Builders of small labelling, feeding and pick-up machines need a compact AC servo motor, with encoder, for quick start-stop moves. They already own the drive and have the mounting hole, coupling and plugs settled. Their axes don't need holding when power is off.

We make motion components on our own lines and with our own tooling, and will sell this as a catalogue motor, 20,000 a year. It is a middle-priced product: cost matters, but not ahead of life or a clean encoder signal. We have machining, presses, moulding, casting, sheet-metal, winding and electronics shops, with the usual suppliers of profiles, forgings, coatings, magnets and standard hardware.

| Need | Target or limit |
|---|---|
| Output | 100 W at 3,000 rpm; 0.318 N m rated, 0.96 N m peak; 4,500 rpm maximum |
| Drive | 200 V three-phase; 1 A continuous, 3.2 A peak |
| Feedback | 2,048 pulses a turn, index and pole position on three RS-422 pairs; 5 V, 0.2 A maximum |
| Mounting | 40 mm square flange; two 4.3 mm holes on one diagonal, 46 mm circle; pilot 30 h7 x 2.5 mm; M4 socket-head screws put in from the motor's side |
| Shaft | 8 h6, 25 mm beyond the mounting face; key 3 x 3 x 14 mm |
| Shaft load | 78 N radial, 5 mm from the tip, with 54 N thrust either way; 15,000 h at 3,000 rpm |
| Rotor inertia | 5 x 10⁻⁶ kg m² maximum |
| Room behind the face | 105 mm long, 45 mm square; rigid parts to 45 mm from the axis on the lead side |
| Mass | 0.6 kg maximum, with leads |
| Surroundings | 40 °C air, IP42, bolted to a 250 x 250 x 6 mm aluminium plate |
| Leads | 4-way and 9-way Mini-Universal MATE-N-LOK plugs; 30 N pull on either lead |
| Tests | IEC 60034-1, with 1,500 V on the insulation; balance grade G2.5 at 3,000 rpm |

The designer's answer:

**The mounting screws decide the diameter**

The 45 mm room looks generous, but the mounting screws aren't. They sit 23 mm from the axis, and their 7 mm heads must pass along the body, so nothing on that diagonal may reach beyond 23 − 3.5 = 19.5 mm.

A plain 40 mm square body would cover the screws. A round body of 38.5 mm would clear them, but has no corners for tie screws and no flat for a lead outlet. I combine the two: a 40 mm section with two square corners, and two round ones struck at R21.8 from beyond the axis. The round corners reach 19.25 mm and leave the heads 0.25 mm.

A bare lamination stack clamped between two end castings would gain about 2 mm of core diameter. It would also leave 97 sheet joints open to drips. I keep a closed aluminium frame with a 36.4 mm bore. Its wall behind the screws is 1.05 mm, and 0.9 mm in the trued band under the flange.

**Torque from a 34 mm stack**

The stator has twelve teeth and the rotor eight poles, so each coil goes round one tooth and its end turns stay short. The stack is 98 sheets of 0.35 mm M270-35A, 34.3 mm long, with a 19.6 mm bore. A tooth is 2.5 mm wide. With 12 slots and 8 poles the yoke carries up to 0.58 of a tooth's flux and would need 0.58 x 2.5 = 1.45 mm. At its narrowest, 1.35 mm, it saturates first, so the peak current needs a field calculation before release.

Each tooth carries 88 turns of 0.26 mm wire. Over the enamel that is 88 x 0.066 = 5.8 mm², or 68% of a coil side of 8.5 mm². A 1.2 mm lane stays free in each slot for the winding needle. Four coils of about 2.5 ohm make a phase of 9.9 ohm, so rated current loses 3 x 0.87² x 9.9 = 22 W cold. I estimate 0.38 N m/A when hot: 0.87 A for rated torque plus the motor's own drag, and 2.8 A for the peak, where saturation already costs a little.

Epoxy powder, fused on 0.2 mm thick, insulates the slots in place of twelve creased film liners. It needs a coating supplier or a new line. Potting resin then fills the gaps and carries heat to the core, which passes it to the frame.

**A rotor kept small for quick moves**

A larger rotor gives more torque, but its inertia grows with the fourth power of diameter. The two NdFeB rings contribute 29.4 g x 70 mm² = 2.1 x 10⁻⁶ kg m² and the 14.3 mm yoke 44 g x 26 mm² = 1.1 x 10⁻⁶. With balance rings, disc, hub and the rest I estimate 4.2 x 10⁻⁶. Ten percent more diameter would multiply the magnets' and yoke's share by 1.46 and break the limit.

The yoke is turned in one piece with the C45 shaft, so no joint carries torque between them. An elastic adhesive holds the magnets, so the warm yoke doesn't crack them. An aramid band brings the rotor to 18.9 mm and leaves 0.35 mm of air. The poles are skewed by 15°, one full cogging period of 12 slots and 8 poles.

**Bearings that also hold the encoder's gap**

The bearing centres are 55.1 mm apart, and the radial load acts 25 mm beyond the front one. The front bearing carries 78 x 80.1 / 55.1 = 113 N and the rear one 35 N. Bending at the front bearing is 78 x 25 / 50.3 = 39 MPa, and the circlip groove sees the same. With a notch factor of 3 that is 117 MPa, against about 250 MPa for C45 in rotating bending.

Fixing both bearings would leave either play or a load that changes with heat: up to 85 K of warming makes the aluminium outgrow the steel by 55 x 11 x 10⁻⁶ x 85 = 0.05 mm. So a 608 at the front locates the shaft, held by a threaded retainer and a circlip. A 606 slides in the rear bracket, pushed by three nested wave washers of 22 N each. Their 66 N, about 60 N when hot, exceeds the 54 N thrust and keeps the rotor from crossing the front bearing's play. Another 0.05 mm of fitted height would use up that margin.

When the machine pulls on the shaft, the front bearing carries 66 + 54 = 120 N axially. With C3 clearance the equivalent load is 0.46 x 113 + 1.41 x 120 = 221 N. A catalogue rating of 3.45 kN then gives (3,450 / 221)³ x 10⁶ / (60 x 3,000) = 21,000 h.

**Reading lines 35 microns apart**

An interpolated magnetic sensor would bear more dirt, but its pulse spacing would depend on how well its magnet is centred, close to the rotor's own field. I choose a 27 mm glass disc with chrome lines. On its 11.5 mm track radius the pitch is 2π x 11.5 / 2,048 = 0.035 mm.

The gap between disc and mask is 0.3 mm. A beam with a half angle of 1.5° smears a line's edge by 0.008 mm to either side there; 4° would smear it by 0.021 mm, more than a line's width. So the LED must be collimated, and a picked shim on the shaft's step sets the gap. Two dowels in the bracket place the board. A set screw on a flat in line with the keyway sets the commutation angle.

**Tugs, drips and two leads**

Both leads leave on one side. The power lead's crimped ferrule is pressed into the moulded outlet from inside, and its rim takes the pull. A snapped cap only squeezes the seal. Phase cores go to a ring-shaped board that joins the coils; the earth core has its own screw on the bracket.

A tie inside the cover anchors the encoder lead, and its head stops on a soft bush. The cores make a loop before their plug, so the cover can come off with the lead attached. Nitrile gaskets lie under the cover and the outlet. The shaft has no seal, which would add friction.

**Processes that suit 20,000 a year**

- **Frame:** extruded 6063, because its section and key groove run straight through. It is then bored and milled.
- **Flange and rear bracket:** die-cast A380 with draft. Spigots, seats, faces, threads and holes are machined; the rest stays as cast.
- **Sheets and balance rings:** stamped.
- **Shaft, bearing retainer and disc hub:** turned.
- **Cover, outlet, insulators and LED holder:** moulded in glass-filled PBT, which keeps its shape in the heat. The bush is TPU, and the cap is PA6 V0 without glass, which can stretch over its catch.
- **Bought:** bearings, magnets, disc, mask, LED, plugs and screws.

**Building it, and opening it again**

The stack is coated, wound, soldered to its board and potted. The frame is heated to 180 °C, grows by 0.13 mm and drops over the core. The cold fit is 0.05 mm tight, but 85 K of warming takes back 0.034 mm, so epoxy and a keyed tab also hold the core.

The outlet follows. The balanced, magnetised rotor is fitted to the flange and guided into the stator on a fixture. Two M3 x 60 screws draw bracket, frame and flange together. LED, disc, board and cover go on from the rear. Two screws give access to the encoder; the potted stator can't be repaired.

**Verdicts against the brief**

- **Output and current:** estimated at 0.87 A and 2.8 A; to be tested, with the 4,500 rpm run.
- **Feedback:** 2,048 lines and three pairs are provided; the signals and the estimated 0.15 A are to be tested.
- **Mounting and shaft:** met in nominal sizes. The screw heads have only 0.25 mm beside the body, or 0.14 mm if knurled, so the profile needs a tolerance there that includes the paint. Even plain washers won't fit.
- **Bearing life:** fatigue life met by calculation, 21,000 h against 15,000 h; the grease's life when hot must still be worked out. An inward thrust above about 60 N would unseat the rotor when the motor is hot, and tolerances can bring that down to 54 N: limits for the washers' load and height must be set before release.
- **Inertia:** met by estimate, 4.2 x 10⁻⁶ kg m² against 5 x 10⁻⁶.
- **Room:** met. The body is 94.5 mm long (limit 105) and 41 mm across (45) over its label and the raised land on the cover; the gland ends 37.2 mm from the axis (45).
- **Mass:** met by estimate, 0.5 kg with leads against 0.6 kg.
- **Heat:** I estimate 105 °C in the winding and 91 °C at the encoder board; to be tested. Board parts need high-temperature grades, and no sensor guards the winding, so the drive's overload trip must; buyers have yet to confirm its setting.
- **IP42:** met against the test wire by calculation; the drips are to be tested. The bearing retainer's 9.4 mm bore leaves an open ring of (9.4 − 8) / 2 = 0.7 mm round the shaft, which the play of its thread can widen to about 0.85 mm on one side. A 10.5 mm bore would leave 1.25 mm and let the 1 mm test wire in. Only the bearing's shield keeps water out behind the ring. This is the weak spot, above all with the shaft upward. Before release the wire and drip tests must be passed. If drips get in, the front bearing needs contact seals and the flange joint a sealant.
- **Leads:** both plugs met; the 30 N pull is to be tested. The encoder tie bears on a small area of soft bush; if that gives, it needs a stiff washer.
- **IEC 60034-1:** to be tested, the insulation on every motor.
- **Balance:** to be tested, with a half key in the shaft. One 2 mm hole removes 0.39 g mm, against 113 g x 0.008 mm / 2 = 0.45 g mm allowed in each plane.
- **Cost:** not costed.

design.py (build123d, millimetres) builds the pieces and their assembly, and ends with product, the parts list, where each made piece names the folder of its shop programs. Its other words: bodies: what moves as one, the first standing still; joins: how the copies of a body hold; joints: a tree, each at 0 in the pose drawn; flexible: thin and springy; cables: drawn only; order: each copy with the way it comes from, and how far; show: about six seconds of the product at work; in_place: wound, tied or threaded where it sits; yearly: how many are made in a year; spec: the ratings, loads, sizes and flows of such a product; drives: what moves each axis; tools: tool points with their payload. Part 1 of 2:

FILE: design.py
"""AC servo motor, 100 W at 3000 rpm, 200 V, with a keyed shaft and an optical incremental encoder.

 Names that end in _Z are heights above the cover's rear face."""
from functools import cache
from math import copysign, cos, radians, sin, sqrt, tan

from build123d import *


# Body outline: square at two corners, round behind the two mounting holes
HALF = 20
CORNER_R = 6
CORNER_SHIFT = 1.8  # the round corners are struck from beyond the axis: the 7 mm heads of ISO 4762 M4 screws pass along the whole body
FACE_Z = 94.5
FRAME_TOP_Z = 85.5
SEAM_Z = 33
CAST_DRAFT = 1
CORE_DRAFT = 3
LEAD_IN = 0.3
SPIGOT_PLAY = 0.04
GLUE_PLAY = 0.04
TAP_DRILL, TAP_SHORT = {2: 1.6, 2.5: 2.05, 3: 2.5}, 1

# Flange and bearing retainer
FLANGE_T = 5
FLANGE_R = 3.7
FLANGE_EDGE = 0.3  # broken round the mounting face
NECK_INSET = 0.2
NECK_DEPTH = FACE_Z - FRAME_TOP_Z
PILOT_D = 29.99  # 30 h7
PILOT_H = 2.5
MOUNT_PCD = 46
MOUNT_D = 4.3  # for two M4 screws
SPIGOT_H = 1.6
POCKET_R = (13.6, 16.7)
POCKET_DEPTH = 4  # from the mounting face to the pocket's floor
RIB_T, RIB_DEPTH = 1.6, 8.5
BOSS_DEPTH = 10
SHOULDER_D = 19
RETAINER_D = 27
RETAINER_PITCH = 0.75
RETAINER_T = 3.5
RETAINER_BOSS = (19, 0.5)  # flush with the pilot
RETAINER_BORE = 9.4  # leaves a ring of 0.7 round the shaft, too narrow for the 1 mm test wire; the key can only go in after the retainer
RETAINER_RECESS = (17, 1.5)
RETAINER_RELIEF = (27.3, 1.5)
THREAD_FLOOR = 2  # below the mounting face
SPANNER_R = 11.3
SPANNER_HOLE = (1.5, 1.5)

# Frame and tie screws
FRAME_L = FRAME_TOP_Z - SEAM_Z
SKIM = (0.15, 4.5)  # the trued band under the flange: depth, length
SHOULDER_BORE = 35.6  # behind the stator's shoulder
REAR_BORE, REAR_BORE_L = 34.6, 3.5  # the bracket's seat
KEY_GROOVE = (2.1, 19.2)  # width and reach of the extruded groove for the stator's tab
TIE_AT = [(15, -15), (-15, 15)]
TIE_D, TIE_L, TIE_HOLE = 3, 60, 3.4
TIE_DEPTH = 7
WINDOW = (10.2, 5.6, 2)  # width, height, corner radius
WINDOW_Z = 37.8
LABEL = (12, 28, 0.1, 1)  # width, length, thickness, corner radius
LABEL_AT = (HALF, -8, 60)

# Stator
STATOR_D = 36.4  # the frame's bore
SHRINK_FIT = 0.05  # the frame goes on at 180 C, over a film of epoxy that keeps the core fast when the motor is hot
STATOR_BORE = 19.6
SHEET_T = 0.35
SHEETS = 98  # stacked to length within 0.2: a sheet is added or left out
STACK_L = SHEETS * SHEET_T
STACK_Z = 44
TAB, TAB_ANGLE = (1.9, 19, 0.3), 330  # width, reach, corner radius; it keys core and connection board to the frame
TEETH = 12
TOOTH_PITCH = 360 / TEETH
TOOTH_W = 2.5
SLOT_FLOOR = 16.7
SLOT_R = 0.6
SLOT_MOUTH = 1.6
SHOE_ROOT, SHOE_ANGLE, SHOE_R = 10.7, 50, 0.4  # where along the flank a tooth's shoe begins, its flare, and the radius there
NEEDLE_LANE = 1.2  # stays free down the middle of each slot for the 0.9 mm winding needle, and is then filled with resin
PEG_R, PEG_D, PEG_H, PEGS = 17.1, 0.9, 1.7, 3
PEG_HOLE = PEG_D + 0.1
COAT_T = 0.2  # of the epoxy that insulates the slots and both ends of the stack
CORE_Z, CORE_L = STACK_Z - COAT_T, STACK_L + 2 * COAT_T  # the stack with its coat
CAP_R, CAP_H = 0.6, 1.9
INSULATOR_R, INSULATOR_H, INSULATOR_DRAFT = 17.65, 4.2, 0.6
CHEEK = (4.3, 3.1)  # width at the coil, height; its flanks point at the axis
TURNS, WIRE_D = 88, 0.26  # 0.29 over the enamel: 5.8 mm2 in a coil side of 8.5, a fill of 68%
COIL_SPAN = (11.1, 16.6)
COIL_END = (1.1, 2)  # the end turns' height at the cheek and at the rim
PIN_D, PIN_L, PIN_SUNK = 0.5, 4.7, 2.1
PIN_KNURL = (0.6, 1.8)
PIN_AT = [(10.45, -0.9), (10.45, 0.9)]  # in each cheek: the coil's start and finish
WRAP_H = 0.6  # the wire's turns round a pin
RING_BOARD = (18.6, 35, 1)  # bore, outside, thickness
RING_BOARD_Z = CORE_Z - INSULATOR_H - RING_BOARD[2]
PIN_HOLE, PHASE_HOLE = PIN_D + 0.3, 1.1
PHASE_PAD_R = 14.3  # leaves 2.5 to the frame
PHASE_TEETH = (8, 9, 10)  # the first coils of U, V and W
PHASE_PAD_ANGLES = [k * TOOTH_PITCH - 12 for k in PHASE_TEETH]
RESIN_R = (9.9, 17.2)
RESIN_COVER = 0.9  # over the front end turns
RESIN_LIP = (8.9, 12, 1)  # over the pins' solder joints behind the board: inner and outer radius, depth; the rear bearing passes through it

# Rotor
SHAFT_D = 8
SHAFT_H6 = 7.995  # 8 h6
TIP_Z = FACE_Z + 25
KEY = (3, 14)  # DIN 6885 A 3 x 3 x 14
KEYWAY_W, KEYWAY_DEPTH = 2.98, 1.8  # DIN 6885, 3 P9
KEY_Z = TIP_Z - 9
KEY_ANGLE = 180
CENTRE_HOLE_D = 2.4
FRONT_BEARING = (8, 22, 7, 12.5)  # 608: bore, outside, width, inner ring
FRONT_BEARING_Z = 86
REAR_BEARING = (6, 17, 6, 9.6)  # 606
REAR_BEARING_Z = 31.4
JOURNAL_OVER = 0.005  # k5
GROOVE = (7.6, 0.9)  # DIN 471 8
CLIP_T = 0.8
CLIP_SHIM = (8.05, 14, 0.2)  # DIN 988 8 x 14, picked from 0.1 to 0.4 so that the circlip just enters
COLLAR_D = 10.5
YOKE_D, YOKE_L = 14.3, 35  # the yoke is turned with the shaft
YOKE_Z = STACK_Z + (STACK_L - YOKE_L) / 2
REAR_SHOULDER_D = 8
NECK_D = 5.8
TAIL_D, TAIL_Z, TAIL_TOP_Z = 5, 18.5, 27.7
TAIL_H5 = 4.997  # 5 h5
TAIL_FLAT = (0.3, 4)  # depth, length; in line with the keyway, from which the magnetising fixture takes its angle too
MAGNET_BORE, MAGNET_D, MAGNETS = YOKE_D + 0.1, 18.7, 2
BAND_T = 0.1
BALANCE_T, BALANCE_BORE = 2, COLLAR_D + 0.1

# Rear bracket
BRACKET_T = 2.5
BRACKET_INSET = 1.9
BRACKET_SPIGOT = (16.1, 3)  # inner radius, height
BRACKET_NOTCH = (-6.5, 8.5)
BRACKET_BOSS = (10.2, 3.5, 4.8)  # radius, height toward the stator, depth toward the encoder
SEAT_FLOOR_Z = 29.8
SEAT_PLAY = 0.01
SEAT_RELIEF = (12.4, 0.3)
BRACKET_HOLE = 7
SHIM = (12.6, 16.8, 0.2)  # picked from 0.1 to 0.5 for the wave washers' fitted height, after gauging the rear bearing with its outer ring pushed forward
# Three nested wave washers press with 66 N, more than the rated thrust, so the rotor never leaves its place in the front bearing
WAVE, WAVES = (13, 16.6, 0.2, 1.3), 3  # bore, outside, strip, height; each is 1.55 high when free and 1 when fitted
COVER_POSTS = [(9, -15), (-9, 15)]
BOARD_POSTS = [(14.5, -9), (-14.5, 9)]
POST_D, POST_THREAD = (5, 4.4), (2.5, 2)  # for the cover, for the board
DOWELS = [(15, -5.3), (-15, 5.3)]  # reamed in a jig that centres on the bearing seat
DOWEL, DOWEL_PROUD, DOWEL_POST_D = (2, 6), 2, 3.8  # ISO 2338 2 m6 x 6
POST_DRAFT = 1.3
POST_Z = 16.5
POST_DEPTH = (8.5, 7)
EARTH_AT, EARTH_THREAD = (13.2, 0), 2.5  # opposite the outlet: the long core lets the bracket lie beside the frame while its screw is driven
EARTH_ANGLE = 110
EARTH_WASHER = (2.7, 5.1, 0.6)  # DIN 127 B 2.5
LUG = (5, 0.5, 8, 2.4)  # ring, thickness, reach, barrel

# Encoder
TRACK_R = 11.5
OPTICS_ANGLE = 225
DISC = (8, 27, 1)
OPTICAL_GAP = 0.3  # between disc and mask
HUB_SHIM = (5.05, 10, 0.3)  # DIN 988 5 x 10, picked from 0.1 to 0.5 for the optical gap, after gauging the shaft's step against the posts
HUB_D, HUB_FLANGE, HUB_TOP_Z = 11, (14, 1.2), TAIL_TOP_Z - HUB_SHIM[2]
HUB_SPIGOT_D, HUB_SPIGOT_H = DISC[0] - 0.1, 1.4  # the play is the room in which the disc's track is centred before it is bonded
SET_SCREW_D, SET_SCREW_L, SET_SCREW_Z = 2.5, 3, 24.3
HOLDER = (17.2, 7.2, 1.6, 7.6)  # length, width, foot, barrel
HOLDER_HOLES = 6.2
HOLDER_NOTCH = (3.4, 2.6)
HOLDER_Z = SEAM_Z - BRACKET_BOSS[2]
LED = (4.7, 5.4, 4.4)  # TO-46 with lens: can, rim, length
LED_SUNK = 2.9
LED_LEGS = 0.9
LED_PAD_R = 15.9
BOARD_T = 1.6
BOARD_INSET, BOARD_SHIFT = 2.9, 0.5
BOARD_Z = POST_Z - BOARD_T
BOARD_NOTCH = (5.7, 11.7)
ARRAY = (7, 5, 1.6)
MASK_T = 0.5
DISC_Z = POST_Z + ARRAY[2] + MASK_T + OPTICAL_GAP
DOWEL_HOLE = DOWEL[0] + 0.05
HEADER = (4.25, 14.5, 4.2)  # JST GH, nine ways
HEADER_PITCH = 1.25
HEADER_AT = (0, 0)
LEAD_PLUG_H = 7.3

# Cover and encoder bush
COVER_GASKET = (1, 0.8)  # free and squeezed
COVER_GASKET_INSETS = (0.1, BRACKET_INSET - 0.2)
COVER_H = SEAM_Z - COVER_GASKET[1]
COVER_WALL = 1.6
COVER_DRAFT = 0.5
COVER_EDGE_R = 2
NOTCH_FLAT = (6, 10.5, 12)  # two rear corners are scooped at the screws: the flat runs from x to x, and from y outward
NOTCH_DEPTH, NOTCH_CORNER = 1.7, 0.8  # at the screw, and beyond it at the corner
NOTCH_SLOPE, NOTCH_R = 25, 4  # of its ramps, and the radius that blends them
HEAD_SEAT = (5.7, 3.3)  # the counterbores for the screws' heads: diameter, depth
COVER_BOSS_D, COVER_WEB = 5.2, (0.9, 3.7)
BUSH_Y, BUSH_Z = 4.9, 8
LAND = (9.6, 0.9, 2)  # the raised flat from the bush up to the power outlet: width, height, radius of its lower corners
BUSH_HOLE = (7.5, 2.5)  # square, so that the bush can't turn: side, corner radius
BUSH_COLLAR = (9, 2.8, 2)  # side, length, corner radius
BUSH_TAIL = (8.5, 7.3, 6.2)  # its ribbed part tapers away from the collar: diameters, length
BUSH_NOSE = (6.4, 1.3)  # and runs out into the lead: diameter, length
BUSH_GROOVES, BUSH_GROOVE = 5, (0.35, 0.25, 1.1)  # width, depth, pitch
BUSH_LIP = (0.6, 1.4)  # overlap behind the wall, length
BUSH_WALL_X = -HALF + (COVER_H - BUSH_Z) * tan(radians(COVER_DRAFT))
BUSH_SQUEEZE = 0.15  # against the hole, the wall and the lead
COLLAR_X, LIP_X = BUSH_WALL_X - LAND[1] + BUSH_SQUEEZE, BUSH_WALL_X + COVER_WALL - BUSH_SQUEEZE  # the faces that grip the wall
ENCODER_LEAD_D = 6
BUSH_BORE = ENCODER_LEAD_D - 2 * BUSH_SQUEEZE
LEAD_BITE = 0.3  # of tie and ferrule into a jacket
TIE_STRAP, TIE_HEAD = (2.5, 1), (4.4, 3.5)  # the cable tie that anchors the lead
TIE_X = LIP_X + BUSH_LIP[1]  # where its head stops on the bush
TIE_POCKET = (1.1, 5, 0.15)  # rib, top, play; the head runs in between two ribs on the cover's floor, which hold it against twist
TIE_CATCH = (0.6, 0.4, 0.5, 25)  # on its way it rides over a catch, which holds it against push: height, room behind the head, land, slope

# Power outlet and gland, measured outward from the frame's flat
OUTLET_Y, OUTLET_Z = 3, 39.5
OUTLET = (18, 13, 5)
OUTLET_DRAFT = 1
GASKET_T, GASKET_FITTED = 0.8, 0.65
GROMMET_PLAY = 0.1  # of the gasket's sleeve, which lines the frame's window
OUTLET_SCREWS = [(7, -4.4), (-7, 4.4)]
OUTLET_SEAT, OUTLET_SEAT_R = 3, 2.1
OUTLET_ROOM = (9.6, 6.5)  # for the cores, up to the shoulder that takes the lead's pull
GLAND_NECK = (12.4, 10.2)
NIPPLE = (12, 15.2)  # diameter, and its end, on which the cap stops
BEAD = (0.3, 1.5, 30)  # the cap snaps on by a bead, which strips off the mould's core: height, length, lean of its catching face
BEAD_PLAY, BARB_LAND = 0.08, 1
SEAL = (9, 11.7, 4.3)  # outside, seat, free length; the cap shortens it by 19% and so closes it on the lead
FERRULE, FERRULE_RIM = (7.6, 4), (9, 0.5)  # across flats as crimped, and length; its rim's diameter and thickness
FERRULE_FIT = 0.04  # tight in its pocket
GLAND_CAP = (14, 7, 1)  # diameter, length, radius of its shoulder
GLAND_NOSE = (11, 0.8)
POWER_LEAD_D = 7
LEAD_HOLE = POWER_LEAD_D + 0.4

# Plugs (Mini-Universal MATE-N-LOK) and the leads' ends
PLUG_PITCH = 4.14
PLUG_BODY, PLUG_SILO = 14.5, 9.2
PLUG_MOUTH = (3.4, 1.8)  # the square entry of each way: side, depth
CONTACT_SUNK = 2
POWER_PLUG = Plane((43.5, -17, 24.6), x_dir=(0.78, -0.57, -0.26), z_dir=(-0.16, 0.23, -0.96)).location
ENCODER_PLUG = Plane((41.6, -17.4, 47.4), x_dir=(0.56, 0.82, 0.09), z_dir=(-0.64, 0.5, -0.58)).location
POWER_SLEEVE = Plane((46, -9, 73), z_dir=(0.18, -0.05, -0.98)).location
ENCODER_SLEEVE = Plane((28, -21, 89), z_dir=(0.49, -0.12, -0.86)).location
POWER_SLEEVE_L, ENCODER_SLEEVE_L = 18, 25
SLEEVE_NOSE = 7

ON_FLOOR = (Align.CENTER, Align.CENTER, Align.MIN)
HANGING = (Align.CENTER, Align.CENTER, Align.MAX)
MOUNT_AT = [(s * MOUNT_PCD / sqrt(8), s * MOUNT_PCD / sqrt(8)) for s in (1, -1)]
OPTICS = Rot(0, 0, OPTICS_ANGLE) * Pos(TRACK_R, 0, 0)
OUTLET_PLACE = Plane((-HALF, OUTLET_Y, OUTLET_Z), x_dir=(0, -1, 0), z_dir=(-1, 0, 0)).location


def polar(radius, angle, z=0):
    return Vector(radius * cos(radians(angle)), radius * sin(radians(angle)), z)


def outline(inset=0, plane=Plane.XY, shift=CORNER_SHIFT):
    """The body's section, moved inward by inset. The round corners are struck from shift beyond the axis."""
    h, r, c = HALF - inset, CORNER_R - inset, HALF - CORNER_R
    with BuildSketch(plane) as sketch:
        with BuildLine():
            for s in (1, -1):
                RadiusArc((s * h, -s * shift), (-s * shift, s * h), -h - shift)
                Line((-s * shift, s * h), (-s * c, s * h))
                RadiusArc((-s * c, s * h), (-s * h, s * c), -r)
                Line((-s * h, s * c), (-s * h, s * shift))
        make_face()
    return sketch.sketch


def half_section(*points):
    """A section of (radius, height) points, to be revolved about Z."""
    with BuildSketch(Plane.XZ) as sketch:
        with BuildLine():
            Polyline(*points, close=True)
        make_face()
    return sketch.sketch


def ring_section(bore, outside, length, edge=0):
    """The half section of a ring on z = 0, its edges broken by edge."""
    with BuildSketch(Plane.XZ) as sketch:
        with Locations((bore / 2, 0)):
            Rectangle((outside - bore) / 2, length, align=Align.MIN)
        if edge:
            chamfer(sketch.vertices(), edge)
    return sketch.sketch


def key_tab(width, reach, radius):
    """A tongue from the axis outward, where the stator is keyed to the frame."""
    with BuildSketch() as sketch:
        with Locations(Rot(0, 0, TAB_ANGLE) * Pos(reach / 2, 0)):
            RectangleRounded(reach, width, radius)
    return sketch.sketch


def blind_hole(d, depth, thread=0):
    """Drilled down from z = 0, and tapped to TAP_SHORT above its floor if a thread is given."""
    mouth = [(thread / 2, 0), (thread / 2, TAP_SHORT - depth), (d / 2, TAP_SHORT - depth)] if thread else [(d / 2, 0)]
    with BuildPart() as hole:
        revolve(half_section((0, 0), *mouth, (d / 2, -depth), (0, -depth - 0.3 * d)))
    return hole.part


# ---------------------------------------------------------------- housing

def make_flange():
    """Origin on the mounting face. The pilot, the face, the bearing seat and the spigot are turned."""
    seat_r, thread_r, relief_r = FRONT_BEARING[1] / 2, RETAINER_D / 2, RETAINER_RELIEF[0] / 2
    floor, foot, spigot_r = -THREAD_FLOOR, -NECK_DEPTH - SPIGOT_H, (STATOR_D - SPIGOT_PLAY) / 2
    lean = (-foot - POCKET_DEPTH) * tan(radians(CORE_DRAFT))
    with BuildPart() as flange:
        with BuildSketch():
            RectangleRounded(2 * HALF, 2 * HALF, FLANGE_R)
        extrude(amount=-FLANGE_T, taper=CAST_DRAFT)
        chamfer(flange.edges().group_by(Axis.Z)[-1], FLANGE_EDGE)
        extrude(outline(NECK_INSET, Plane.XY.offset(-FLANGE_T)), amount=FLANGE_T - NECK_DEPTH, taper=CAST_DRAFT)
        revolve(half_section((0, 0), (PILOT_D / 2, 0), (PILOT_D / 2, PILOT_H - LEAD_IN), (PILOT_D / 2 - LEAD_IN, PILOT_H), (0, PILOT_H)))
        revolve(half_section((0, -NECK_DEPTH), (spigot_r, -NECK_DEPTH), (spigot_r, foot + LEAD_IN), (spigot_r - LEAD_IN, foot),
                             (POCKET_R[1] - 1, foot), (POCKET_R[1] - 1, -BOSS_DEPTH), (0, -BOSS_DEPTH)))
        # A ring-shaped pocket with four ribs keeps the wall even
        with BuildSketch(Plane.XZ) as pocket:
            Polygon((POCKET_R[0] - lean, foot), (POCKET_R[1], foot), (POCKET_R[1] - lean, -POCKET_DEPTH), (POCKET_R[0], -POCKET_DEPTH), align=None)
            fillet(pocket.vertices().group_by(Axis.Y)[-1], 1)
        revolve(mode=Mode.SUBTRACT)
        with BuildSketch(Plane.XY.offset(-RIB_DEPTH)):
            with PolarLocations(sum(POCKET_R) / 2, 4):
                Rectangle(POCKET_R[1] - POCKET_R[0] + 1.2, RIB_T)
        extrude(amount=RIB_DEPTH - POCKET_DEPTH + 0.5, taper=-CORE_DRAFT)
        # Retainer thread with its relief, bearing seat 22 H7 and shoulder
        revolve(half_section((0, PILOT_H), (thread_r + 0.1, PILOT_H), (thread_r, PILOT_H - 0.1), (thread_r, floor + RETAINER_RELIEF[1]),
                             (relief_r, floor + RETAINER_RELIEF[1]), (relief_r, floor), (seat_r + LEAD_IN, floor), (seat_r, floor - LEAD_IN),
                             (seat_r, FRONT_BEARING_Z - FACE_Z), (SHOULDER_D / 2, FRONT_BEARING_Z - FACE_Z), (SHOULDER_D / 2, foot), (0, foot)),
                mode=Mode.SUBTRACT)
        with Locations(*MOUNT_AT):
            Hole(MOUNT_D / 2)
        with Locations(*[Pos(x, y, -NECK_DEPTH) * Rot(180, 0, 0) for x, y in TIE_AT]):
            add(blind_hole(TAP_DRILL[TIE_D], TIE_DEPTH, TIE_D), mode=Mode.SUBTRACT)
    return flange.part


def make_bearing_retainer():
    """Origin on the face that clamps the bearing's outer ring."""
    r, boss_r, top = RETAINER_D / 2, RETAINER_BOSS[0] / 2, RETAINER_T + RETAINER_BOSS[1]
    recess_r, bore_r = RETAINER_RECESS[0] / 2, RETAINER_BORE / 2
    with BuildPart() as retainer:
        revolve(half_section((recess_r, 0), (r - 0.5, 0), (r, 0.5), (r, RETAINER_T - LEAD_IN), (r - LEAD_IN, RETAINER_T), (boss_r, RETAINER_T),
                             (boss_r, top), (bore_r, top), (bore_r, RETAINER_RECESS[1]), (recess_r, RETAINER_RECESS[1])))
        with Locations((SPANNER_R, 0, RETAINER_T), (-SPANNER_R, 0, RETAINER_T)):
            add(blind_hole(*SPANNER_HOLE), mode=Mode.SUBTRACT)
    return retainer.part


def make_frame():
    """An extruded tube; origin on its rear face."""
    seat_r, shoulder_r, rear_r, shoulder = STATOR_D / 2, SHOULDER_BORE / 2, REAR_BORE / 2, STACK_Z - SEAM_Z
    side = Pos(0, 0, -SEAM_Z) * OUTLET_PLACE
    with BuildPart() as frame:
        extrude(outline(), amount=FRAME_L - SKIM[1])
        extrude(outline(SKIM[0]), amount=FRAME_L)
        revolve(half_section((0, 0), (rear_r + LEAD_IN, 0), (rear_r, LEAD_IN), (rear_r, REAR_BORE_L), (shoulder_r, REAR_BORE_L + shoulder_r - rear_r),
                             (shoulder_r, shoulder), (seat_r, shoulder), (seat_r, FRAME_L - LEAD_IN), (seat_r + LEAD_IN, FRAME_L), (0, FRAME_L)), mode=Mode.SUBTRACT)
        extrude(key_tab(*KEY_GROOVE, TAB[2]), amount=FRAME_L, mode=Mode.SUBTRACT)
        with Locations(*TIE_AT):
            Hole(TIE_HOLE / 2)
        # Window for the power cores and two M2 holes for the outlet
        with BuildSketch(Plane(side)):
            with Locations((0, WINDOW_Z - OUTLET_Z)):
                RectangleRounded(*WINDOW)
        extrude(amount=-6, mode=Mode.SUBTRACT)
        with BuildSketch(Plane(side)):
            with Locations(*OUTLET_SCREWS):
                Circle(1)
        extrude(amount=-7, mode=Mode.SUBTRACT)
    return frame.part


def holder_outline(plane):
    with BuildSketch(plane) as sketch:
        SlotOverall(HOLDER[0], HOLDER[1], rotation=90)
    return sketch.sketch


def bracket_notch():
    """The spigot is open behind the outlet."""
    with BuildPart() as notch:
        with BuildSketch():
            with Locations((-HALF, sum(BRACKET_NOTCH) / 2)):
                Rectangle(16, BRACKET_NOTCH[1] - BRACKET_NOTCH[0])
        extrude(amount=BRACKET_SPIGOT[1], taper=-CORE_DRAFT)
    return notch.part


def post(d, stock=0):
    """A drafted post of the bracket, d across at its tip, which is longer by stock."""
    tips, slope = POST_Z - SEAM_Z, tan(radians(POST_DRAFT))
    with BuildPart() as cone:
        revolve(half_section((0, tips - stock), (d / 2 - stock * slope, tips - stock), (d / 2 - (tips + 1) * slope, -1), (0, -1)))
    return cone.part


def board_posts(stock=0):
    """Each of the board's screws has a dowel beside it; a web ties their posts together."""
    tips = POST_Z - SEAM_Z - stock
    with BuildPart() as posts:
        for screw, dowel in zip(BOARD_POSTS, DOWELS):
            for place, d in ((screw, POST_D[1]), (dowel, DOWEL_POST_D)):
                with Locations(place):
                    add(post(d, stock))
            with BuildSketch(Plane.XY.offset(tips)):
                SlotCenterPoint((Vector(screw) + Vector(dowel)) / 2, dowel, DOWEL_POST_D - 0.6)
            extrude(amount=-tips - 1, taper=-POST_DRAFT)
    return posts.part


def make_rear_bracket():
    """Origin on the face that meets the frame. It lies inside the cover's rim and carries the encoder."""
    spigot_r, (inner_r, spigot_h), (boss_r, boss_h, boss_depth) = (REAR_BORE - SPIGOT_PLAY) / 2, BRACKET_SPIGOT, BRACKET_BOSS
    seat_r, floor, tips = (REAR_BEARING[1] + SEAT_PLAY) / 2, SEAT_FLOOR_Z - SEAM_Z, POST_Z - SEAM_Z
    relief_r, relief = SEAT_RELIEF[0] / 2, SEAT_RELIEF[1]
    with BuildPart() as bracket:
        extrude(outline(BRACKET_INSET), amount=-BRACKET_T, taper=2)
        revolve(half_section((inner_r - 0.2, 0), (spigot_r, 0), (spigot_r, spigot_h - LEAD_IN), (spigot_r - LEAD_IN, spigot_h), (inner_r, spigot_h)))
        add(bracket_notch(), mode=Mode.SUBTRACT)
        revolve(half_section((0, boss_h), (boss_r, boss_h), (boss_r + 0.2, 0), (boss_r + 0.2, -BRACKET_T), (boss_r, -boss_depth), (0, -boss_depth)))
        # Pads for the LED holder and the earth screw
        extrude(holder_outline(Plane(Pos(0, 0, -boss_depth) * OPTICS)), amount=boss_depth - 1, taper=-CORE_DRAFT)
        with BuildSketch(Plane.XY.offset(-boss_depth)):
            with Locations((EARTH_AT[0] - 2, EARTH_AT[1])):
                SlotOverall(9.4, 5.4)
        extrude(amount=boss_depth - 1, taper=-CORE_DRAFT)
        with Locations(*COVER_POSTS):
            add(post(POST_D[0]))
        add(board_posts())
        for places, thread, depth in zip((COVER_POSTS, BOARD_POSTS), POST_THREAD, POST_DEPTH):
            with Locations(*[Pos(x, y, tips) * Rot(180, 0, 0) for x, y in places]):
                add(blind_hole(TAP_DRILL[thread], depth, thread), mode=Mode.SUBTRACT)
        with Locations(*[Pos(x, y, tips) * Rot(180, 0, 0) for x, y in DOWELS]):
            add(blind_hole(DOWEL[0], DOWEL[1]), mode=Mode.SUBTRACT)
        revolve(half_section((0, boss_h), (seat_r + LEAD_IN, boss_h), (seat_r, boss_h - LEAD_IN), (seat_r, floor), (relief_r, floor),
                             (relief_r - relief, floor - relief), (BRACKET_HOLE / 2 + 0.1, floor - relief), (BRACKET_HOLE / 2, -boss_depth), (0, -boss_depth)), mode=Mode.SUBTRACT)
        with Locations(*TIE_AT):
            Hole(TIE_HOLE / 2)
        with Locations(EARTH_AT):
            Hole(EARTH_THREAD / 2)
        with Locations(OPTICS * Pos(0, HOLDER_HOLES), OPTICS * Pos(0, -HOLDER_HOLES)):
            Hole(1)
    return bracket.part


def cover_notch(lift):
    """The scoop in the rear corner at +x, -y, raised by lift."""
    (x0, x1, y), run, far = NOTCH_FLAT, 1 / tan(radians(NOTCH_SLOPE)), HALF + 5
    seat, corner = lift + NOTCH_DEPTH, lift + NOTCH_CORNER
    with BuildPart() as notch:
        with BuildSketch(Plane.XZ) as wave:
            turns = [(x0 - NOTCH_DEPTH * run, lift), (x0, seat), (x1, seat), (x1 + (seat - corner) * run, corner)]
            Polygon((-far, -1), (far, -1), (far, corner), *turns[::-1], (-far, lift), align=None)
            fillet([wave.vertices().sort_by_distance(turn)[0] for turn in turns], NOTCH_R)
        extrude(amount=far)
        with BuildSketch(Plane.YZ):
            Polygon((-far, -1), ((seat + 1) * run - y, -1), (-y - run, seat + 1), (-far, seat + 1), align=None)
        extrude(amount=far, mode=Mode.INTERSECT)
    return notch.part


def cover_skin(wall=0):
    """The cover's outer body, or with wall the room inside it."""
    with BuildPart() as skin:
        extrude(outline(wall, Plane.XY.offset(COVER_H)), amount=wall - COVER_H, taper=COVER_DRAFT)
        with PolarLocations(0, 2):
            add(cover_notch(wall), mode=Mode.SUBTRACT)
        sides = skin.faces().filter_by(lambda face: face.bounding_box().max.Z > COVER_H - 1)
        fillet(sides.edges().filter_by(lambda edge: edge.bounding_box().max.Z < COVER_H / 2), COVER_EDGE_R - 0.7 * wall)
    return skin.part


def bush_square(x, side, radius):
    """A rounded square about the encoder lead, on the plane at x."""
    with BuildSketch(Plane.YZ.offset(x)) as sketch:
        with Locations((BUSH_Y, BUSH_Z)):
            RectangleRounded(side, side, radius)
    return sketch.sketch


def cover_land():
    """The raised flat that carries the bush; it leans and narrows with the cover's draft."""
    width, height, radius = LAND
    with BuildPart() as land:
        with BuildSketch(Plane.XY.offset(COVER_H)):
            with Locations((-HALF - height, BUSH_Y)):
                Rectangle(height + COVER_WALL - 0.3, width + 2 * (BUSH_WALL_X + HALF), align=(Align.MIN, Align.CENTER))
        extrude(amount=BUSH_Z - width / 2 - COVER_H, taper=COVER_DRAFT)
        fillet(land.edges().group_by(Axis.Z)[0].filter_by(Axis.X), radius)
    return land.part


def make_encoder_cover():
    """Origin on the rear face."""
    (seat_d, seat), (rib, rib_top, play) = HEAD_SEAT, TIE_POCKET
    catch_h, room, land, slope = TIE_CATCH
    pocket, catch_x, foot = TIE_HEAD[0] + 2 * play, TIE_X + TIE_HEAD[0] + room, COVER_WALL - 0.2
    crest = COVER_WALL + catch_h
    mouth_x = catch_x + land + (crest - foot) / tan(radians(slope))
    with BuildPart() as cover:
        add(cover_skin())
        add(cover_land())
        add(cover_skin(COVER_WALL), mode=Mode.SUBTRACT)
        # Two bosses, tied to the wall, stop on the bracket's posts and so set the gasket's squeeze
        with BuildSketch(Plane.XY.offset(POST_Z)):
            with Locations(*COVER_POSTS):
                Circle(COVER_BOSS_D / 2)
            with Locations(*[(x, y + copysign(COVER_WEB[1] / 2, y)) for x, y in COVER_POSTS]):
                Rectangle(*COVER_WEB)
        extrude(amount=seat - 0.3 - POST_Z, taper=-COVER_DRAFT)
        # The screws' heads lie sunk in them, on a full wall
        with Locations(*[(x, y, seat + COVER_WALL) for x, y in COVER_POSTS]):
            Cone(seat_d / 2 + 1.2, seat_d / 2 + 1.1, seat - NOTCH_CORNER + 0.1, align=HANGING)
        with Locations(*[(x, y, seat) for x, y in COVER_POSTS]):
            Cone(1.35, 1.5, POST_Z - seat, align=ON_FLOOR, mode=Mode.SUBTRACT)
            Cone(seat_d / 2 + 0.05, seat_d / 2, seat, align=HANGING, mode=Mode.SUBTRACT)
        extrude(bush_square(TIE_X, *BUSH_HOLE), amount=-5, taper=-COVER_DRAFT, mode=Mode.SUBTRACT)
        # The channel for the head of the lead's tie, open along the lead, and its ramped catch
        with BuildSketch(Plane.XY.offset(foot)):
            with Locations(((TIE_X + 1 + mouth_x) / 2, BUSH_Y)):
                with GridLocations(0, pocket + rib, 1, 2):
                    SlotOverall(mouth_x - TIE_X - 1, rib)
        extrude(amount=rib_top - foot, taper=CAST_DRAFT)
        with BuildSketch(Plane.XZ.offset(-BUSH_Y)):
            Polygon((catch_x, foot), (mouth_x, foot), (catch_x + land, crest), (catch_x + (crest - foot) * tan(radians(CAST_DRAFT)), crest), align=None)
        extrude(amount=(pocket + rib) / 2, both=True)
    return cover.part


def make_cover_gasket():
    with BuildPart() as gasket:
        extrude(outline(COVER_GASKET_INSETS[0]), amount=-COVER_GASKET[0])
        extrude(outline(COVER_GASKET_INSETS[1]), amount=-COVER_GASKET[0], mode=Mode.SUBTRACT)
    return gasket.part


def make_encoder_bush():
    """Same origin as the cover. It is pushed in from outside until its lip springs out behind the wall; the lead then keeps it spread."""
    (side, length, radius), (hole, hole_r), (lip, lip_l) = BUSH_COLLAR, BUSH_HOLE, BUSH_LIP
    (root_d, tip_d, tail_l), (nose_d, nose_l), (width, depth, pitch) = BUSH_TAIL, BUSH_NOSE, BUSH_GROOVE
    lead = Axis((0, BUSH_Y, BUSH_Z), (1, 0, 0))
    with BuildPart() as bush:
        extrude(bush_square(COLLAR_X, side, radius), amount=-length)
        fillet(bush.edges().group_by(Axis.X)[0], 0.3)
        extrude(bush_square(COLLAR_X, hole + 2 * BUSH_SQUEEZE, hole_r + BUSH_SQUEEZE), amount=LIP_X - COLLAR_X)
        extrude(bush_square(LIP_X, hole + 2 * lip, hole_r + lip), amount=lip_l, taper=25)
        # The tail, drawn outward from the collar: fine grooves between its ribs let it bend with the lead
        with BuildSketch(Plane((COLLAR_X - length, BUSH_Y, BUSH_Z), x_dir=(-1, 0, 0), z_dir=(0, 1, 0))):
            Polygon((-1, 0), (tail_l + nose_l, 0), (tail_l + nose_l, nose_d / 2), (tail_l, tip_d / 2), (0, root_d / 2), (-1, root_d / 2), align=None)
            with Locations(*[(k * pitch, (root_d - (root_d - tip_d) * k * pitch / tail_l) / 2) for k in range(1, BUSH_GROOVES + 1)]):
                SlotOverall(2 * depth, width, rotation=90, mode=Mode.SUBTRACT)
        revolve(axis=lead)
        with Locations(Plane((TIE_X, BUSH_Y, BUSH_Z), z_dir=lead.direction)):
            Hole(BUSH_BORE / 2)
    return bush.part


def saddle(lift):
    """The frame, thicker by lift, as the outlet sees it."""
    with BuildPart() as body:
        extrude(outline(-lift, Plane(OUTLET_PLACE.inverse())), amount=2 * OUTLET_Z)
    return body.part


def catch_line(play=0):
    """From the cap's bead over the catching face to the nipple's end, as (radius, height above the neck). The nipple leaves play at both ends."""
    r, (height, length, lean) = NIPPLE[0] / 2, BEAD
    root, slope = r - height - play, tan(radians(lean))
    crest = length + height * slope
    return [(root, length - play * slope), (r, crest), (r, crest + BARB_LAND), (root, NIPPLE[1] - GLAND_NECK[1])]


def make_power_outlet():
    """Origin on the frame's flat; z points along the lead."""
    (w, h, top), (neck_d, neck_end), end, (room_d, shoulder) = OUTLET, GLAND_NECK, NIPPLE[1], OUTLET_ROOM
    barb = [(r, neck_end + z) for r, z in catch_line(BEAD_PLAY)]
    with BuildPart() as outlet:
        with BuildSketch(Plane.XY.offset(GASKET_FITTED)) as foot:
            RectangleRounded(w, h, 0.8)
        extrude(amount=top - GASKET_FITTED, taper=OUTLET_DRAFT)
        extrude(foot.sketch, amount=-2, taper=OUTLET_DRAFT)
        add(saddle(GASKET_FITTED), mode=Mode.SUBTRACT)
        revolve(half_section((0, top), (neck_d / 2 + 0.05, top), (neck_d / 2 - 0.05, neck_end), (barb[0][0], neck_end), *barb, (0, end)))
        # Room for the cores, the lead's passage, the seal's seat and the ferrule's pocket
        revolve(half_section((0, -2), (room_d / 2 + 0.1, -2), (room_d / 2 - 0.1, shoulder), (LEAD_HOLE / 2, shoulder),
                             (LEAD_HOLE / 2, SEAL[1]), (SEAL[0] / 2, SEAL[1]), (SEAL[0] / 2 + 0.05, end), (0, end)), mode=Mode.SUBTRACT)
        with BuildSketch(Plane.XY.offset(shoulder)):
            RegularPolygon((FERRULE[0] - FERRULE_FIT) / 2, 6, major_radius=False)
        extrude(amount=FERRULE[1] + 0.2, mode=Mode.SUBTRACT)
        # Two corners are sunk for the screws, the other two are cored
        with BuildSketch(Plane.XY.offset(OUTLET_SEAT)):
            with Locations(*[(x + copysign(OUTLET_SEAT_R, x), y + copysign(OUTLET_SEAT_R, y)) for x, y in OUTLET_SCREWS]):
                RectangleRounded(4 * OUTLET_SEAT_R, 4 * OUTLET_SEAT_R, OUTLET_SEAT_R)
        extrude(amount=top - OUTLET_SEAT, mode=Mode.SUBTRACT)
        with Locations(*OUTLET_SCREWS):
            Hole(1.1)
        with Locations(*[(x, -y, top) for x, y in OUTLET_SCREWS]):
            Cylinder(0.7, 2.5, align=HANGING, mode=Mode.SUBTRACT)
    return outlet.part


def make_outlet_gasket():
    """Same origin as the outlet; it follows the frame round its corner, and its sleeve keeps the cores off the window's edges."""
    def window(inset):
        with BuildSketch() as sketch:
            with Locations((0, WINDOW_Z - OUTLET_Z)):
                RectangleRounded(WINDOW[0] - 2 * inset, WINDOW[1] - 2 * inset, WINDOW[2] - inset)
        return sketch.sketch

    with BuildPart() as gasket:
        with BuildSketch():
            RectangleRounded(OUTLET[0] - 0.2, OUTLET[1] - 0.2, 0.8)
            with Locations(*OUTLET_SCREWS):
                Circle(1.05, mode=Mode.SUBTRACT)
        extrude(amount=2, both=True)
        add(saddle(0), mode=Mode.SUBTRACT)
        extrude(window(GROMMET_PLAY / 2), amount=6, both=True)
        add(saddle(GASKET_T), mode=Mode.INTERSECT)
        extrude(window(GROMMET_PLAY / 2 + GASKET_T), amount=6, both=True, mode=Mode.SUBTRACT)
        with Locations(OUTLET_PLACE.inverse()):
            Cylinder(SHOULDER_BORE / 2, 2 * OUTLET_Z, align=ON_FLOOR, mode=Mode.SUBTRACT)
    return gasket.part


def make_lead_ferrule():
    """Crimped to a hexagon on the power lead's jacket; origin on the face of its rim that takes the pull."""
    (flats, length), (rim_d, rim_t) = FERRULE, FERRULE_RIM
    with BuildPart() as ferrule:
        with BuildSketch() as hexagon:
            RegularPolygon(flats / 2, 6, major_radius=False)
            fillet(hexagon.vertices(), 1.5)
        extrude(amount=length)
        chamfer(ferrule.edges().group_by(Axis.Z)[-1], LEAD_IN)
        Cylinder(rim_d / 2, rim_t, align=HANGING)
        Hole(POWER_LEAD_D / 2 - LEAD_BITE)
    return ferrule.part


def make_gland_seal():
    with BuildPart() as seal:
        revolve(ring_section(POWER_LEAD_D, SEAL[0], SEAL[2]))
    return seal.part


def gland_cap_room():
    """The cap's bead with its lead-in, the room for the nipple, and the lead's passage."""
    (height, _, _), length, lead_r, catch = BEAD, GLAND_CAP[1], LEAD_HOLE / 2, catch_line()
    with BuildPart() as room:
        revolve(half_section((0, 0), (NIPPLE[0] / 2, 0), (catch[0][0], 2 * height), *catch, (lead_r, catch[-1][1]),
                             (lead_r, length - LEAD_IN), (lead_r + LEAD_IN, length), (0, length)))
    return room.part


def make_gland_cap():
    """Origin on its open end. It only keeps the seal squeezed: the lead's pull goes from the ferrule straight into the outlet."""
    (d, length, edge_r), (nose_d, nose_l) = GLAND_CAP, GLAND_NOSE
    shoulder, nose = (d / 2 - length * tan(radians(COVER_DRAFT)), length - nose_l), (nose_d / 2, length)
    with BuildPart() as cap:
        with BuildSketch(Plane.XZ) as section:
            Polygon((0, 0), (d / 2, 0), shoulder, (nose[0], shoulder[1]), nose, (0, length), align=None)
            fillet(section.vertices().sort_by_distance(shoulder)[0], edge_r)
            chamfer(section.vertices().sort_by_distance(nose)[0], LEAD_IN)
        revolve()
        add(gland_cap_room(), mode=Mode.SUBTRACT)
    return cap.part


def make_rating_label():
    with BuildPart() as label:
        with BuildSketch():
            RectangleRounded(LABEL[0], LABEL[1], LABEL[3])
        extrude(amount=LABEL[2])
    return label.part


# ---------------------------------------------------------------- stator

def on_flank(along, off=0):
    """A point beside a tooth's flank, in the coordinates of the slot that lies along +x."""
    a, across = radians(TOOTH_PITCH / 2), TOOTH_W / 2 + off
    return along * cos(a) + across * sin(a), along * sin(a) - across * cos(a)


def slot_corner(off=0):
    """Where the flank meets the slot's floor, both moved inward by off."""
    a = radians(TOOTH_PITCH / 2)
    return SLOT_FLOOR - off, (SLOT_FLOOR - off) * tan(a) - (TOOTH_W / 2 + off) / cos(a)


def shoe_root(off=0):
    """Where the flank meets the back of the shoe, both moved into the slot by off."""
    return on_flank(SHOE_ROOT + off * tan(radians(SHOE_ANGLE / 2)), off)


def slot_side(off=0):
    """One side of a slot, moved inward by off: from the bore through the mouth, along the back of the shoe and the flank to the floor."""
    (x, y), half_mouth = shoe_root(off), SLOT_MOUTH / 2 - off
    shoe_tip = x - (y - half_mouth) / tan(radians(TOOTH_PITCH / 2 + SHOE_ANGLE))
    return [(STATOR_BORE / 2 - 0.5, half_mouth), (shoe_tip, half_mouth), (x, y), slot_corner(off)]


def slot_sketch(off=0):
    """A slot's outline, moved inward by off."""
    side = slot_side(off)
    with BuildSketch() as sketch:
        Polygon(*[(x, -y) for x, y in side], *side[::-1], align=None)
        for (x, y), radius in zip(side[2:], (SHOE_R, SLOT_R)):
            fillet([sketch.vertices().sort_by_distance((x, s * y))[0] for s in (1, -1)], radius - off)
    return sketch.sketch


def slotted_disc(radius, off=0):
    """A disc with the twelve slots, each moved inward by off."""
    with BuildSketch() as sketch:
        Circle(radius)
        with Locations(*SLOT_PLACES):
            add(slot_sketch(off), mode=Mode.SUBTRACT)
    return sketch.sketch


SLOT_PLACES = [Rot(0, 0, (k + 0.5) * TOOTH_PITCH) for k in range(TEETH)]
PIN_PLACES = [Rot(0, 0, k * TOOTH_PITCH) * Pos(x, y) for k in range(TEETH) for x, y in PIN_AT]


def make_lamination():
    with BuildPart() as lamination:
        with BuildSketch():
            Circle((STATOR_D + SHRINK_FIT) / 2)
            add(key_tab(*TAB))
            Circle(STATOR_BORE / 2, mode=Mode.SUBTRACT)
            with Locations(*SLOT_PLACES):
                add(slot_sketch(), mode=Mode.SUBTRACT)
            with PolarLocations(PEG_R, PEGS):
                Circle(PEG_HOLE / 2, mode=Mode.SUBTRACT)
        extrude(amount=SHEET_T)
    return lamination.part


@cache
def make_core_coating():
    """Epoxy powder, fused on the stack in an electrostatic fluid bed; a mandrel and two caps keep the bore, the rim and the pegs' holes bare.
    Origin on the motor's axis, half way along the stack."""
    with BuildPart() as coating:
        with BuildSketch():
            add(slotted_disc(INSULATOR_R, COAT_T))
            Circle(STATOR_BORE / 2, mode=Mode.SUBTRACT)
            with PolarLocations(PEG_R, PEGS):
                Circle(PEG_HOLE / 2, mode=Mode.SUBTRACT)
        extrude(amount=CORE_L / 2, both=True)
        extrude(slotted_disc(STATOR_D / 2), amount=STACK_L / 2, both=True, mode=Mode.SUBTRACT)
    return coating.part


def winding_room():
    """What the coils may fill, seen along the axis: out to the slots' coated floors, and to a flat over each tooth."""
    with BuildSketch() as sketch:
        RegularPolygon(SLOT_FLOOR - COAT_T, TEETH, major_radius=False)
        RegularPolygon(COIL_SPAN[1], TEETH, major_radius=False, rotation=TOOTH_PITCH / 2, mode=Mode.INTERSECT)
    return sketch.sketch


def make_end_insulator():
    """Origin on the face that lies on the coated stack: a rim, and a cap with a cheek for each tooth."""
    bore_r, lean = STATOR_BORE / 2, INSULATOR_H * tan(radians(INSULATOR_DRAFT))
    with BuildPart() as tooth:
        with BuildSketch(Plane.YZ.offset(bore_r + 0.5)) as cap:
            Rectangle(TOOTH_W + 2 * COAT_T, CAP_H, align=(Align.CENTER, Align.MIN))
            fillet(cap.vertices().group_by(Axis.Y)[-1], CAP_R)
        extrude(amount=PEG_R - bore_r - 0.5)
        with BuildSketch():
            Polygon((0, 0), (COIL_SPAN[0], -CHEEK[0] / 2), (COIL_SPAN[0], CHEEK[0] / 2), align=None)
            with Locations((bore_r - 0.5, 0)):
                Rectangle(bore_r, CHEEK[0], align=(Align.MAX, Align.CENTER), mode=Mode.SUBTRACT)
        extrude(amount=CHEEK[1], taper=INSULATOR_DRAFT)
        with Locations(*[(x, y, CHEEK[1]) for x, y in PIN_AT]):
            Cylinder(PIN_D / 2, PIN_SUNK, align=HANGING, mode=Mode.SUBTRACT)
    with BuildPart() as insulator:
        Cone(INSULATOR_R, INSULATOR_R - lean, INSULATOR_H, align=ON_FLOOR)
        extrude(winding_room(), amount=INSULATOR_H, mode=Mode.SUBTRACT)
        with PolarLocations(0, TEETH):
            add(tooth.part)
        Cone(bore_r, bore_r + lean, INSULATOR_H, align=ON_FLOOR, mode=Mode.SUBTRACT)
        with PolarLocations(PEG_R, PEGS):
            Cone(PEG_D / 2 - 0.05, PEG_D / 2, PEG_H, align=HANGING)
    return insulator.part

def make_terminal_pin():
    """Origin on the knurled end, which is pressed into the insulator."""
    r, (knurl_d, knurl_l) = PIN_D / 2, PIN_KNURL
    with BuildPart() as pin:
        revolve(half_section((0, 0), (r - 0.05, 0), (knurl_d / 2, -0.2), (knurl_d / 2, -knurl_l), (r, -knurl_l), (r, -PIN_L), (0, -PIN_L)))
        chamfer(pin.edges().sort_by(Axis.Z)[0], 0.15)
    return pin.part


def make_coil():
    """The turns round the tooth that lies along +x, with both ends wrapped on their pins; origin on the motor's axis, half way along the stack."""
    a, (inner, outer) = radians(TOOTH_PITCH / 2), (COIL_SPAN[0], COIL_SPAN[1] + 0.1)
    window, cheek_top = (TOOTH_W + 2 * COAT_T, CORE_L + 2 * CAP_H, CAP_R), -CORE_L / 2 - CHEEK[1]
    with BuildPart() as coil:
        for x, end in zip((inner, outer), COIL_END):
            with BuildSketch(Plane.YZ.offset(x)):
                RectangleRounded(2 * x * tan(a) - NEEDLE_LANE / cos(a), window[1] + 2 * end, CAP_R + end)
        loft(ruled=True)
        extrude(winding_room(), amount=STACK_L, both=True, mode=Mode.INTERSECT)
        with BuildSketch(Plane.YZ):
            RectangleRounded(*window)
        extrude(amount=HALF, mode=Mode.SUBTRACT)
        add(make_core_coating(), mode=Mode.SUBTRACT)
        with Locations(*[(x, y, cheek_top) for x, y in PIN_AT]):
            Box(1, WIRE_D, WIRE_D, align=(Align.MIN, Align.CENTER, Align.MAX))
            with Locations((1, 0, 0)):
                Box(WIRE_D, WIRE_D, 0.5, align=(Align.MAX, Align.CENTER, Align.MIN))
            Cylinder(PIN_D / 2 + WIRE_D, WRAP_H, align=HANGING)
            Cylinder(PIN_D / 2, WRAP_H, align=HANGING, mode=Mode.SUBTRACT)
    return coil.part


def make_connection_board():
    """Joins four coils in series for each phase and makes the star point. Its tab lets it into the frame only with the phase pads on the -y side."""
    with BuildPart() as board:
        with BuildSketch():
            Circle(RING_BOARD[1] / 2)
            add(key_tab(TAB[0] - 0.2, TAB[1] - 0.2, 0.5))
            Circle(RING_BOARD[0] / 2, mode=Mode.SUBTRACT)
            with Locations(*PIN_PLACES):
                Circle(PIN_HOLE / 2, mode=Mode.SUBTRACT)
            with Locations(*[polar(PHASE_PAD_R, a) for a in PHASE_PAD_ANGLES]):
                Circle(PHASE_HOLE / 2, mode=Mode.SUBTRACT)
        extrude(amount=RING_BOARD[2])
    return board.part


def make_stator_resin():
    """Cast under vacuum round a mandrel, on the connection board: it fills the lanes between the phases and the slots' mouths, and
    shuts in the end turns and the pins. A lip reaches round the board's bore and insulates the pins' tips from bracket and bearing;
    the potting tool keeps the three phase pads bare and their holes open. Origin on the motor's axis, half way along the stack."""
    (inner, outer), (lip_inner, lip_outer, lip), end = RESIN_R, RESIN_LIP, CORE_L / 2
    top, board, step = end + CAP_H + COIL_END[1] + RESIN_COVER, -end - INSULATOR_H, 0.4 - end - CHEEK[1]
    board_r, back = RING_BOARD[0] / 2, board - RING_BOARD[2]
    with BuildPart() as resin:
        revolve(half_section((board_r, board), (outer, board), (outer, top), (inner, top), (inner, step), (lip_inner, step),
                             (lip_inner, back - lip), (lip_outer, back - lip), (lip_outer, back), (board_r, back)))
        extrude(slotted_disc(STATOR_D / 2, COAT_T), amount=end, both=True, mode=Mode.SUBTRACT)
        with Locations(Pos(0, 0, end), Pos(0, 0, -end) * Rot(180, 0, 0)):
            add(make_end_insulator(), mode=Mode.SUBTRACT)
        with PolarLocations(0, TEETH):
            add(make_coil(), mode=Mode.SUBTRACT)
        with Locations(*[place * Pos(0, 0, PIN_SUNK - CHEEK[1] - end) for place in PIN_PLACES]):
            Cylinder(PIN_D / 2, PIN_L, align=HANGING, mode=Mode.SUBTRACT)
    return resin.part


# ---------------------------------------------------------------- rotor

RETAINER_Z = FRONT_BEARING_Z + FRONT_BEARING[2]
CLIP_Z = RETAINER_Z + CLIP_SHIM[2]
GROOVE_Z = CLIP_Z + CLIP_T - GROOVE[1]  # the circlip bears on the groove's outer flank
# The shaft from its tip down: each step's diameter and the height at which it ends
SHAFT_STEPS = [(SHAFT_H6, GROOVE_Z + GROOVE[1]), (GROOVE[0], GROOVE_Z), (SHAFT_D + JOURNAL_OVER, FRONT_BEARING_Z), (COLLAR_D, YOKE_Z + YOKE_L),
               (YOKE_D, YOKE_Z), (COLLAR_D, YOKE_Z - BALANCE_T - 0.5), (REAR_SHOULDER_D, REAR_BEARING_Z + REAR_BEARING[2]),
               (REAR_BEARING[0] + JOURNAL_OVER, REAR_BEARING_Z - 0.5), (NECK_D, TAIL_TOP_Z), (TAIL_H5, TAIL_Z)]


def make_shaft():
    """In one piece with the magnets' yoke; origin on the tip."""
    length, centre = TIP_Z - TAIL_Z, CENTRE_HOLE_D / 2
    with BuildPart() as shaft:
        with BuildSketch(Plane.XZ) as section:
            top = 0
            for d, end in SHAFT_STEPS:
                with Locations((0, top)):
                    Rectangle(d / 2, top - end + TIP_Z, align=(Align.MIN, Align.MAX))
                top = end - TIP_Z
            edges = [((SHAFT_H6, TIP_Z), 0.5), (SHAFT_STEPS[7], 0.1), *((SHAFT_STEPS[k], LEAD_IN) for k in (4, 5, 9))]
            for (d, z), size in edges:
                chamfer(section.vertices().sort_by_distance((d / 2, z - TIP_Z))[0], size)
            Polygon((0, 0), (0, -centre * sqrt(3)), (centre, 0), align=None, mode=Mode.SUBTRACT)
            Polygon((0, -length), (centre, -length), (0, centre * sqrt(3) - length), align=None, mode=Mode.SUBTRACT)
        revolve()
        with BuildSketch(Plane.YZ.offset(SHAFT_D / 2 - KEYWAY_DEPTH)):
            with Locations((0, KEY_Z - TIP_Z)):
                SlotOverall(KEY[1], KEYWAY_W, rotation=90)
        extrude(amount=KEY[0], mode=Mode.SUBTRACT)
        with BuildSketch(Plane.YZ.offset(TAIL_D / 2 - TAIL_FLAT[0])):
            with Locations((0, SET_SCREW_Z - TIP_Z)):
                Rectangle(TAIL_D, TAIL_FLAT[1])
        extrude(amount=1, mode=Mode.SUBTRACT)
    return shaft.part


def make_key():
    with BuildPart() as key:
        with BuildSketch(Plane.YZ):
            SlotOverall(KEY[1], KEY[0], rotation=90)
        extrude(amount=KEY[0])
        chamfer(key.edges().group_by(Axis.X)[-1], 0.2)
    return key.part


def make_magnet():
    """A radially oriented ring. Both rings are bonded unmagnetised; the fixture then sets their eight poles, skewed by 15 degrees over the rotor."""
    with BuildPart() as magnet:
        revolve(ring_section(MAGNET_BORE, MAGNET_D, YOKE_L / MAGNETS, 0.2))
    return magnet.part


def make_balance_ring():
    """The balancing machine drills into its face: a 2 mm hole through it on a 14.6 mm circle takes off 0.39 g mm, and G2.5 allows 0.45 in each plane."""
    with BuildPart() as ring:
        revolve(ring_section(BALANCE_BORE, MAGNET_D - GLUE_PLAY, BALANCE_T))
    return ring.part


def make_magnet_band():
    with BuildPart() as band:
        revolve(ring_section(MAGNET_D, MAGNET_D + 2 * BAND_T, YOKE_L + 2 * BALANCE_T))
    return band.part


def ball_track(bearing):
    """The radius of the balls' circle and of a ball."""
    bore, outside = bearing[:2]
    return (bore + outside) / 4, 0.14 * (outside - bore)


def make_inner_ring(bearing):
    (bore, outside, width, shoulder), (pitch_r, ball_r) = bearing, ball_track(bearing)
    with BuildPart() as ring:
        revolve(ring_section(bore, shoulder, width, LEAD_IN))
        with Locations((0, 0, width / 2)):
            Torus(pitch_r, ball_r + 0.03, mode=Mode.SUBTRACT)
    return ring.part


def make_outer_ring(bearing):
    """With its row of balls, and its shields a little below the faces."""
    _, outside, width, shoulder = bearing
    with BuildPart() as ring:
        revolve(ring_section(shoulder + 0.5, outside, width, LEAD_IN))
        with Locations((0, 0, width / 2)):
            Torus(*ball_track(bearing))
        with Locations((0, 0, 0), (0, 0, width)):
            Cylinder(outside / 2 - 1.8, 0.6, mode=Mode.SUBTRACT)
    return ring.part


def make_circlip():
    """DIN 471, for a shaft of 8."""
    with BuildPart() as clip:
        with BuildSketch():
            with Locations((-0.3, 0)):
                Circle(GROOVE[0] / 2 + 1.2)
            with Locations((5.4, 1.7), (5.4, -1.7)):
                RectangleRounded(3.2, 2.4, 1)
                Circle(0.6, mode=Mode.SUBTRACT)
            Circle(GROOVE[0] / 2, mode=Mode.SUBTRACT)
            Rectangle(SHAFT_D, 1, align=(Align.MIN, Align.CENTER), mode=Mode.SUBTRACT)
        extrude(amount=CLIP_T)
    return clip.part


def make_shim(sizes):
    with BuildPart() as shim:
        revolve(ring_section(*sizes))
    return shim.part


def make_wave_washer():
    bore, outside, strip, height = WAVE
    with BuildPart() as half_wave:
        for angle in range(0, 61, 10):
            lift = (height - strip) * (1 - cos(radians(3 * angle))) / 2
            with BuildSketch(Plane.XZ.rotated((0, 0, angle))):
                with Locations((bore / 2, lift)):
                    Rectangle((outside - bore) / 2, strip, align=Align.MIN)
        loft()
        mirror(about=Plane.XZ)
    with BuildPart() as washer:
        with PolarLocations(0, 3):
            add(half_wave.part)
    return washer.part


# ---------------------------------------------------------------- encoder

def make_disc_hub():
    """Origin on the face to which the disc is bonded."""
    top, bore_r, spigot_r, flange_r = HUB_TOP_Z - DISC_Z - DISC[2], TAIL_D / 2, HUB_SPIGOT_D / 2, HUB_FLANGE[0] / 2
    with BuildPart() as hub:
        revolve(half_section((bore_r, -HUB_SPIGOT_H), (spigot_r - LEAD_IN, -HUB_SPIGOT_H), (spigot_r, LEAD_IN - HUB_SPIGOT_H), (spigot_r, 0), (flange_r, 0),
                             (flange_r, HUB_FLANGE[1]), (HUB_D / 2, HUB_FLANGE[1]), (HUB_D / 2, top - LEAD_IN), (HUB_D / 2 - LEAD_IN, top),
                             (bore_r + 0.2, top), (bore_r, top - 0.2)))
        with BuildSketch(Plane.YZ):
            with Locations((0, SET_SCREW_Z - DISC_Z - DISC[2])):
                Circle(SET_SCREW_D / 2)
        extrude(amount=HUB_D, mode=Mode.SUBTRACT)
    return hub.part


def make_code_disc():
    with BuildPart() as disc:
        revolve(ring_section(*DISC))
    return disc.part


def holder_body():
    """The LED holder's foot and barrel."""
    _, width, foot, barrel = HOLDER
    with BuildPart() as body:
        extrude(holder_outline(Plane.XY), amount=-foot, taper=1)
        Cone(width / 2 - 0.25, width / 2 - 0.1, barrel, align=HANGING)
    return body.part


def make_led_holder():
    """Origin on the bracket's pad, on the LED's axis; +x points away from the shaft."""
    _, width, _, barrel = HOLDER
    with BuildPart() as holder:
        add(holder_body())
        with Locations((0, HOLDER_HOLES)):
            Cone(0.94, 0.88, 2, align=ON_FLOOR)
        revolve(half_section((0, 0), (LED[1] / 2 + 0.1, 0), (LED[1] / 2 + 0.06, -LED_SUNK), (LED[0] / 2 + 0.11, -LED_SUNK),
                             (LED[0] / 2 + 0.06, -barrel), (0, -barrel)), mode=Mode.SUBTRACT)
        with BuildSketch():
            Rectangle(width, HOLDER_NOTCH[0], align=(Align.MIN, Align.CENTER))
        extrude(amount=-HOLDER_NOTCH[1], taper=2, mode=Mode.SUBTRACT)
        with Locations((0, -HOLDER_HOLES)):
            Hole(1.1)
    return holder.part


def make_led():
    """Origin under the rim; it shines toward -z. Its beam is parallel, so that the disc's lines keep their shadows across the optical gap."""
    with BuildPart() as led:
        Cylinder(LED[0] / 2, LED[2], align=HANGING)
        fillet(led.edges().sort_by(Axis.Z)[0], 1.5)
        Cylinder(LED[1] / 2, 0.3, align=ON_FLOOR)
        with Locations((0, LED_LEGS), (0, -LED_LEGS)):
            Cylinder(0.22, 1.9, align=ON_FLOOR)
    return led.part


def encoder_board_outline():
    with BuildSketch() as sketch:
        add(outline(BOARD_INSET, shift=BOARD_SHIFT))
        with Locations(*[(s * (BOARD_NOTCH[0] + HALF), -s * (BOARD_NOTCH[1] + HALF)) for s in (1, -1)]):
            RectangleRounded(2 * HALF, 2 * HALF, 2.5, mode=Mode.SUBTRACT)
    return sketch.sketch


def make_encoder_board():
    """The photodiode array and the comparators' feedback face the disc; all other parts lie underneath."""
    with BuildPart() as board:
        extrude(encoder_board_outline(), amount=BOARD_T)
        with Locations(*BOARD_POSTS):
            Hole(1.1)
        with Locations(*DOWELS):
            Hole(DOWEL_HOLE / 2)
        with Locations(*[OPTICS * Pos(LED_PAD_R - TRACK_R, s * LED_LEGS) for s in (1, -1)]):
            Hole(0.3)
    return board.part


def make_photodiode_array():
    with BuildPart() as array:
        Box(*ARRAY, align=ON_FLOOR)
    return array.part


def make_mask():
    """Its windows lie within the LED's beam. Those of A and /A, and of B and /B, stand crosswise about one centre on the track, so that
    an offset of mask or disc shifts both channels alike and leaves their quadrature."""
    with BuildPart() as mask:
        Box(ARRAY[0] - 0.5, ARRAY[1] - 0.5, MASK_T, align=ON_FLOOR)
    return mask.part
